Subject: Deep-well plate for our bead purification line

Hello,

We supply labs that purify DNA with magnetic beads. We need our own disposable 96-well deep-well plate, 2 mL a well, for samples, wash buffers and eluate. It is used once, so it must be cheap. We expect 1,000,000 a year.

It must suit existing automation: ANSI/SLAS footprint (127.76 x 85.48 mm, ±0.25), short flange (2.41 ±0.38 mm high, at least 1.27 wide), and 8 x 12 wells at 9 mm pitch, with A1 at 14.38 and 11.24 mm from the edges. Keep it under 50 mm tall and 110 g. A1 must be recognisable at a glance.

The instrument lowers 96 round-ended sleeves, 5.5 mm across, to 3.5 mm above the surface the plate stands on. An eluate of 50 µL must still wet their lowest 2 mm. With 2 mL in a well, leave 3 mm free below the rim.

Our holder has two clips on each long side, 110.5 mm apart, 3.5 wide and 3 high, reaching 2 mm in from the plate's edge. A heater, 110 x 74 mm overall, rises 10 mm above the standing surface; we will cut its top to suit your wells.

Plates are sealed with 0.1 mm film under a 300 N platen, and must stack with the film on. Grippers squeeze the long sides with 20 N; they should give less than 0.5 mm. We spin plates at 3,000 g on flat carriers, normally with 1 mL a well, and would like to spin them full.

They are stored at -80 °C, autoclaved empty at 121 °C, and meet water, ethanol and bleach.

You have clean-room moulding, thermoforming, blow moulding, welding, printing and a toolroom, and can buy in metal, rubber and film parts.

Regards,
Purchasing, consumables

---

**What the bench and the centrifuge ask**

The standards fix the plan: footprint, flange and well centres. I choose the well's shape, the height, and the way the load gets from the wells to the foot. Three cases settle these.

- Smallest fill: 50 µL must reach the sleeves.
- Largest fill: 2 mL with 3 mm free.
- Spinning: an allowance of 96 g of plate plus 96 g of liquid at 3,000 g gives 0.192 x 3,000 x 9.81 = 5.7 kN. Full wells make it 8.5 kN. The platen's 300 N is small beside that.

**Design decisions**

1. **One moulded piece.** Ninety-six loose tubes in a frame would mean 97 pieces for something thrown away after one use. Thermoforming one sheet also loses: each well has about 1,200 mm² of wall to draw from an 81 mm² cell, a stretch of 15 times, so a 0.7 mm average wall needs a sheet over 10 mm thick. Injection moulding makes wells, skirt and foot in one shot, and the volume carries the tool.

2. **Medical polypropylene.** It stands an empty autoclave cycle at 121 °C, as well as alcohol and bleach. Polystyrene would soften in the autoclave. Polycarbonate costs more. Polypropylene turns brittle in the freezer, and that stays open: the buyer must say how frozen plates are handled, and drop tests at -80 °C must show whether a tougher grade is needed.

3. **Square above.** The mouth is 8.2 mm square with 0.4 mm corner radii, leaving 0.8 mm of wall between neighbours. A round well of the same bore, draft and height, straight down to a cone floor, holds about 1.94 mL to the brim, so at this height it cannot take 2 mL. The square one holds 2.27 mL, and 2 mL stands 4.1 mm below the rim.

4. **Round below.** If the square ran down to a flat floor, 50 µL would spread less than 1 mm deep and miss the sleeve. So the well narrows through a cone into a round cup, 6.62 mm across at the floor. The floor is a 120° cone that gathers the last drop.
   - The rounded floor lies 2.57 mm above the standing plane, 0.93 mm below the sleeve's tip. The nearest gap, to the cone, is about 0.5 mm.
   - Up to 3.3 mm above the sleeve's tip the cup holds 106 µL, of which the sleeve fills 57. So 50 µL wets about 3.3 mm.

5. **44 mm tall.** At the 50 mm limit, the extra 6 mm would come at the thick lower end of the walls: 6 x 2,760 mm² x 0.0009 g/mm³ = 15 g. That makes about 111 g, over the limit, for capacity nobody asked for.

6. **Separate cups for the heater.** The cups have 0.7 mm walls and join only above 12 mm, so the 10 mm heater rises among them. At the heater's top they are 0.8 mm apart, too little for much of a heater wall. Between four cups there is 4.5 mm across the diagonal, so posts belong there.

**Carrying 5.7 kN from the wells to the foot**

7. **Ribs under the deck.** The wells hang from a 1.2 mm deck inside a skirt. The deck alone would fail. Spread round the block, the load is 15.5 N/mm; over the 2.8 mm gap at the long sides it bends the deck to 15.5 x 2.8 / 2 / (1.2² / 6) = 90 MPa, against a yield near 30. So 20 ribs, six a side and four an end, join every second cross wall to the skirt. Each is 24.7 mm deep at the block. If the ribs took everything equally, their mean shear would be 5,650 / 20 / 29 mm² = 10 MPa.

8. **Ribs that fall back.** Carried straight down, the ribs would foul the heater, which is wider than the block. Below 17.5 mm they slant out to a 1.5 mm toe at the skirt. At the heater's top this leaves 0.9 mm along each long side, and more at the ends. The knee has a 0.8 mm radius.

9. **Skirt and foot.** The skirt is 1.5 mm thick at the foot and about 1.17 at the deck. There the mean stress is 5,650 / (400 x 1.17) = 12 MPa. The flange is 2.5 mm high and stands 1.38 mm out at its top. Its standing lip is 1.8 mm wide, so 0.4 mm of it lies directly under the skirt and the step between them bends less than if the lip stopped short of it.

**Sealing, stacking and finding A1**

10. **Raised rim.** The grid of well tops stands 0.6 mm above the deck. The platen presses on about 1,590 mm², at 0.19 MPa. A flush deck would more than double the area and halve the pressure.

11. **Stacking recess.** A flat foot would slide about on the plate below. A recess 1.0 mm deep inside the lip drops over the lower deck with 0.3 mm of play a side. Skirt and rib toes land on that deck. The upper cups' tips then clear the lower rim by 0.27 mm, against 0.1 mm of film.

12. **Notches.** Four notches, 5.3 mm wide at the bottom and 4 high, pass through flange and skirt foot. At the clips' 3 mm height they are still 4.6 mm wide.

13. **A1 corner.** The skirt has a 6 mm chamfer at A1 and round corners elsewhere. The flange keeps all four corners.

**Making it**

- Straight-pull, hot-runner mould, parted at the flange's underside. The upper half carries 96 polished, cooled pins; the plate shrinks onto them, so it stays there for ejection.
- The lower half forms the cups, ribs and inside of the skirt, and holds the nozzles.
- Draft is 0.5° in the square part of the wells. It takes the shared walls from 0.8 to 1.34 mm at the foot of the square; 1° would take them to 1.9 mm.
- The skirt has 1° outside and 0.5° inside. The notches open downward with 7° sides, so shut-offs form them without slides.
- Eight valve gates of 1.4 mm fit on the 1.8 mm lip, shut flush, away from the rim and the wetted faces.
- A vent at each cup's tip lets the air out.
- At an estimated 25 s a cycle, one cavity needs 6,900 hours a year, nearly a whole press.
- Bought in: resin and bags. No bought parts go into the plate.

**From press to bag**

1. Mould, then push off by the flat deck.
2. Cool flat, so that the rim stays in one plane.
3. Inspect for flash and short fill; test for leaks.
4. Gauge samples after a day, when shrinkage has settled.
5. Stack and bag. Nothing is joined.

**Check against the brief**

| Target | Verdict |
|---|---|
| Footprint, flange, well positions | Met as drawn: 127.76 x 85.48, flange 2.5 high and 1.38 wide, measured over its 0.2 edge radius and interrupted at the notches; moulded tolerance to be tested |
| Under 50 mm, under 110 g | Met: 44 mm, 96 g |
| 2 mL with 3 mm free | Met: 4.1 mm |
| 50 µL wets 2 mm of sleeve | Met: about 3.3 mm, meniscus ignored |
| Sleeves, clips, heater | Met as drawn: gaps of about 0.5, 0.5 and 0.9 mm |
| A1 at a glance | Met: 6 mm chamfer |
| 300 N platen | To be tested, hot |
| 20 N grip, under 0.5 mm | To be tested; estimate 0.3 mm |
| Stacks with film | To be tested: 0.27 mm nominal for 0.1 mm film, but rim flatness may use up the difference |
| 3,000 g, 1 mL a well | To be tested; the block should sag about 1.3 mm of the 1.87 mm under the cups |
| 3,000 g, full | Missed on a flat carrier: 8.5 kN, while the long skirts should give way near 7.2. Needs a pad under the cups |
| -80 °C, autoclave, ethanol, bleach | To be tested |
| Cheap | Not costed |

Weak spots:

- A sleeve at full depth takes up about 0.94 mL below the rim, so a well holds at most 1.33 mL with the sleeve in. A 2 mL fill is for storage, not for bead transfer. The buyer has yet to give the largest volume the sleeves enter; above 1.33 mL, the fill or the well must change.
- The ribs may yield locally at their knees when spun. The stress there must be worked out before release, and the 0.8 mm radius or the ribs' thickness increased if it is too high.
- The chamfer shows A1 but does not stop a plate going into the nest turned round. I must ask the buyer whether the instrument detects this or the plate needs a key.
- Plates closed with a plug mat do not nest, since a mat is far thicker than the 0.27 mm free above the rim.
- Peeling film takes about 0.2 N/mm x 73 mm = 15 N at each cross wall, far above the plate's weight, so the plate must be held down.

design.py (build123d, millimetres) builds the pieces and their assembly, and ends with product, the parts list, where each made piece names the folder of its shop programs. Its other words: bodies: what moves as one, the first standing still; order: each copy with the way it comes from, and how far; carries: the load of its use; yearly: how many are made in a year; spec: the ratings, loads, sizes and flows of such a product.

FILE: design.py
from math import radians, tan

from build123d import *


# Flange: ANSI/SLAS 1 footprint (SBS plate) but for the notches, ANSI/SLAS 3 short flange
LENGTH, WIDTH, HEIGHT = 127.76, 85.48, 44
FLANGE_H, FLANGE_R, LEDGE = 2.5, 2.5, 1.4
LIP_W = 1.8  # the standing face, which reaches in under the skirt
RECESS_H = 1  # takes the deck of the plate below in a stack, with 0.3 of play a side
DRAFT = 0.5

# Notches in the long sides
NOTCH_SPAN, NOTCH_W, NOTCH_H, NOTCH_R, NOTCH_DRAFT = 110.5, 5.3, 4, 0.5, 7

# Skirt, at its foot, and deck
SKIRT_L, SKIRT_W = LENGTH - 2 * LEDGE, WIDTH - 2 * LEDGE
SKIRT_R, SKIRT_DRAFT, A1_CHAMFER = 2.3, 1, 6
SKIRT_T, DECK_T = 1.5, 1.2  # the skirt thins toward the deck
RIM_H, EDGE_R = 0.6, 0.2
DECK_Z = HEIGHT - RIM_H

# Wells: ANSI/SLAS 4 (wells 96), A1 at 14.38 and 11.24 from the flange's edges
COLUMNS, ROWS, PITCH = 12, 8, 9
MOUTH, MOUTH_R, RIM_W, RIM_R = 8.2, 0.4, 1.1, 1
BLOCK_L, BLOCK_W = ((n - 1) * PITCH + MOUTH + 2 * RIM_W for n in (COLUMNS, ROWS))
DEPTH, CUP_BORE, CUP_WALL = 41.55, 6.62, 0.7
FLOOR_SLOPE, FLOOR_R = 30, 0.8  # V bottom, rounded at its shoulder and tip
CUP_DRAFT = 1
FLARE_Z, FLARE_H, FLARE_ANGLE = 12, 6, 25  # the cone from the round cup to the square

# Ribs, at every second wall of the wells
SIDE_RIBS, END_RIBS, RIB_PITCH = 6, 4, 2 * PITCH
RIB_T = 1.4  # under the deck
RIB_KNEE_Z, RIB_TOE = 17.5, 1.5  # where it leaves the wells; its width at the skirt's foot
SIDE_KNEE, END_KNEE, KNEE_R = 0.8, 1.7, 0.8  # its level edge there, before it slants down to the toe


def slope(degrees):
    return tan(radians(degrees))


def cup(wall):
    """V floor, cup and flare of one well, grown by wall."""
    tip_z = HEIGHT - DEPTH
    floor_r = CUP_BORE / 2
    floor_z = tip_z + floor_r * slope(FLOOR_SLOPE)
    neck_r = floor_r + (FLARE_Z - floor_z) * slope(CUP_DRAFT)
    flare_r = neck_r + FLARE_H * slope(FLARE_ANGLE)
    with BuildPart() as form:
        with BuildSketch(Plane.XZ) as section:
            side = [(floor_r, floor_z), (neck_r, FLARE_Z), (flare_r, FLARE_Z + FLARE_H)]
            Polygon((0, tip_z), *side, *[(-r, z) for r, z in side[::-1]], align=None)
            if wall:
                offset(amount=wall, kind=Kind.INTERSECTION)
            fillet(section.vertices().sort_by(Axis.Y)[:3], FLOOR_R + wall)
            split(bisect_by=Plane.YZ)
        revolve(axis=Axis.Z)
    return form.part


def hanging(length, width, radius, top_z):
    """A prism with round corners that narrows by the draft from top_z down."""
    with BuildPart() as prism:
        with BuildSketch():
            Rectangle(length, width)
        extrude(amount=top_z)
        draft(prism.faces().sort_by(Axis.Z)[1:-1], Plane.XY.offset(top_z), -DRAFT)
        fillet(prism.edges().group_by(Axis.Z)[1], radius)
    return prism.part


def well():
    """The room inside one well."""
    with BuildPart() as room:
        add(cup(0))
        extrude(room.faces().sort_by(Axis.Z)[-1], HEIGHT)
        add(hanging(MOUTH, MOUTH, MOUTH_R, HEIGHT), mode=Mode.INTERSECT)
    return room.part


def well_block():
    """The outside of the 96 wells, hanging from the deck."""
    with BuildPart() as block:
        with BuildSketch(Plane.XY.offset(FLARE_Z + FLARE_H)):
            Rectangle(LENGTH, WIDTH)
        extrude(amount=HEIGHT)
        with GridLocations(PITCH, PITCH, COLUMNS, ROWS):
            add(cup(CUP_WALL))
        add(hanging(BLOCK_L, BLOCK_W, RIM_R, DECK_Z), mode=Mode.INTERSECT)
    return block.part


def body(lip, wall, ledge_z, top_z, taper):
    """Flange and skirt as one solid, less lip round the flange and wall round the skirt."""
    with BuildPart() as solid:
        with BuildSketch():
            RectangleRounded(LENGTH - 2 * lip, WIDTH - 2 * lip, FLANGE_R - lip)
        extrude(amount=ledge_z, taper=DRAFT)
        with BuildSketch(Plane.XY.offset(ledge_z)) as plan:
            Rectangle(SKIRT_L, SKIRT_W)
            chamfer(plan.vertices().group_by(Axis.X)[-1].sort_by(Axis.Y)[0], A1_CHAMFER)
            fillet(plan.vertices(), SKIRT_R)
            if wall:
                offset(amount=-wall)
        extrude(amount=top_z - ledge_z, taper=taper)
        for step in solid.faces().filter_by(Plane.XY).sort_by(Axis.Z)[1:]:
            fillet(step.outer_wire().edges(), EDGE_R)
    return solid.part


def outside():
    """The body with the raised sealing rim."""
    with BuildPart() as solid:
        add(body(0, 0, FLANGE_H, DECK_Z, SKIRT_DRAFT))
        with BuildSketch(Plane.XY.offset(DECK_Z)):
            RectangleRounded(BLOCK_L, BLOCK_W, RIM_R)
        extrude(amount=RIM_H, taper=DRAFT)
    return solid.part


def hollow():
    """The stacking recess and the room inside the skirt."""
    return body(LIP_W, SKIRT_T, RECESS_H, DECK_Z - DECK_T, DRAFT)


def rib(block, skirt, knee):
    """A rib along +X from a block of wells to a skirt of these sizes."""
    inner, outer = block / 2 - RIM_W / 2, skirt / 2 - SKIRT_T / 2
    knee_x, toe_x = block / 2 + knee, skirt / 2 - SKIRT_T - RIB_TOE
    top_z = DECK_Z - DECK_T
    drop = top_z - RECESS_H
    with BuildPart() as web:
        with BuildSketch(Plane.XZ):
            Polygon((inner, top_z), (inner, RIB_KNEE_Z), (knee_x, RIB_KNEE_Z), (toe_x, RECESS_H),
                    (outer, RECESS_H), (outer - drop * slope(DRAFT), top_z), align=None)
        extrude(amount=RIB_T / 2, both=True)
        draft(web.faces().filter_by(Axis.Y), Plane.XY.offset(top_z), -DRAFT)
        fillet(web.edges().sort_by_distance((knee_x, 0, RIB_KNEE_Z))[0], KNEE_R)
    return web.part


def notches():
    """The room of the four notches, run out past the flange."""
    with BuildPart() as bars:
        with BuildSketch(Plane.XZ) as section:
            with GridLocations(NOTCH_SPAN, 0, 2, 1):
                Trapezoid(NOTCH_W, NOTCH_H, 90 - NOTCH_DRAFT, align=(Align.CENTER, Align.MIN))
            fillet(section.vertices().group_by(Axis.Y)[-1], NOTCH_R)
        extrude(amount=WIDTH / 2 + LEDGE, both=True)
        Box(LENGTH, BLOCK_W, HEIGHT, mode=Mode.SUBTRACT)
    return bars.part


def make_plate():
    side_rib, end_rib = rib(BLOCK_W, SKIRT_W, SIDE_KNEE), rib(BLOCK_L, SKIRT_L, END_KNEE)
    room = well()
    with BuildPart() as plate:
        add(outside())
        add(hollow(), mode=Mode.SUBTRACT)
        add(notches(), mode=Mode.SUBTRACT)
        for turn in (0, 180):
            with GridLocations(RIB_PITCH, 0, SIDE_RIBS, 1):
                add(side_rib, rotation=(0, 0, turn + 90))
            with GridLocations(0, RIB_PITCH, 1, END_RIBS):
                add(end_rib, rotation=(0, 0, turn))
        add(well_block())
        with GridLocations(PITCH, PITCH, COLUMNS, ROWS):
            add(room, mode=Mode.SUBTRACT)
    return plate.part


if __name__ == "__main__":
    assembly = Compound(children=[
        Location((0, 0, 0)) * make_plate(),  # Plate-1
    ])

SIDE_GRIP = [0, -SKIRT_W / 2, HEIGHT / 2]
A1 = [(COLUMNS - 1) * PITCH / 2, -(ROWS - 1) * PITCH / 2, HEIGHT]
RIM_CORNER = [(BLOCK_L - RIM_W) / 2, -(BLOCK_W - RIM_W) / 2, HEIGHT]
WEIGHT = 0.95  # N, empty; full, it weighs 2.8

# Film peels at 0.2 N a mm of bonded width: a peak at each of the 13 cross walls, and little between them
PEEL_ACROSS, PEEL_BETWEEN = 15, 1.6
PEEL_WELL = [(RIM_W / 2, PEEL_ACROSS), (1.5, PEEL_BETWEEN), (PITCH, PEEL_BETWEEN)]
PEEL = [[0, 0], *([column * PITCH + way, force] for column in range(COLUMNS) for way, force in PEEL_WELL),
        [BLOCK_L - RIM_W / 2, PEEL_ACROSS], [BLOCK_L, 0]]

product = {
    "name": "96-well deep-well plate, 2 mL",
    "yearly": 1000000,
    "pieces": {"Plate": {"folder": "plate", "material": "PP medical", "finish": "clear"}},  # translucent natural PP
    "bodies": {"plate": ["Plate-1"]},
    "order": [{"put": ["Plate-1"]}],
    "carries": [{"on": ["Plate-1"], "newtons": 300}],  # a heat sealer's platen, estimated
    "spec": {
        "size": [LENGTH, WIDTH, HEIGHT],
        "grams": 96,
        "mates": [["Plate-1", "SBS plate"], ["Plate-1", "wells 96"], ["Plate-1", "pitch 9"]],
        "wetted": ["Plate-1"],
        "meets": ["water", "ethanol", "bleach", "autoclave"],
        "range_c": [-80, 121],  # autoclaved empty and unloaded
        "rcf": 3000,  # on a flat carrier at the working fill of 1 mL a well; fuller, on the carrier's pad under the cups
        "acts": [
            {"act": "plate grip", "mate": "gripper", "grip": "Plate-1", "at": SIDE_GRIP,
             "by": ["Plate-1"], "curve": [[0, 0], [0.1, 7.5], [0.2, 15]], "source": "usual squeeze, give worked"},
            {"act": "lift", "mate": "bench", "grip": "Plate-1", "at": SIDE_GRIP,
             "by": ["weight"], "curve": [[0, 0], [0.5, WEIGHT], [50, WEIGHT]], "source": "worked"},
            {"act": "pipette into a well", "mate": "tip 1000", "hold": "Plate-1", "at": A1,
             "by": ["touch on the floor"], "curve": [[0, 0], [DEPTH - 0.4, 0], [DEPTH - 0.3, 1]], "source": "estimated"},
            {"act": "rub film down", "mate": "sealing film", "hold": "Plate-1", "at": RIM_CORNER,
             "by": ["friction of the paddle, pressed down with 20 N"], "curve": [[0, 0], [1, 7], [2, 6], [BLOCK_L, 6]], "source": "estimated"},
            {"act": "seal peel", "mate": "sealing film", "hold": "Plate-1", "at": RIM_CORNER,
             "by": ["adhesive"], "curve": PEEL, "source": "worked"},
            {"act": "lower the comb in", "mate": "tip comb", "hold": "Plate-1", "at": A1,
             "by": ["the comb's weight"], "curve": [[0, -0.4], [DEPTH - 1, -0.4], [DEPTH - 0.5, 0]], "source": "estimated"},
            {"act": "plate in nest", "mate": "SBS nest", "grip": "Plate-1", "at": SIDE_GRIP,
             "by": ["friction of a sprung nest"], "curve": [[0, 0], [1, 5], [FLANGE_H, 3]], "source": "estimated"},
            # Skirt and ribs land on the deck below; the well tips stay 0.27 above its rim, clear of a film.
            {"act": "stack", "mate": "SBS plate", "grip": "Plate-1", "at": SIDE_GRIP,
             "by": ["weight"], "curve": [[0, -WEIGHT], [RECESS_H - 0.1, -WEIGHT], [RECESS_H, 0]], "source": "worked"},
        ],
    },
}
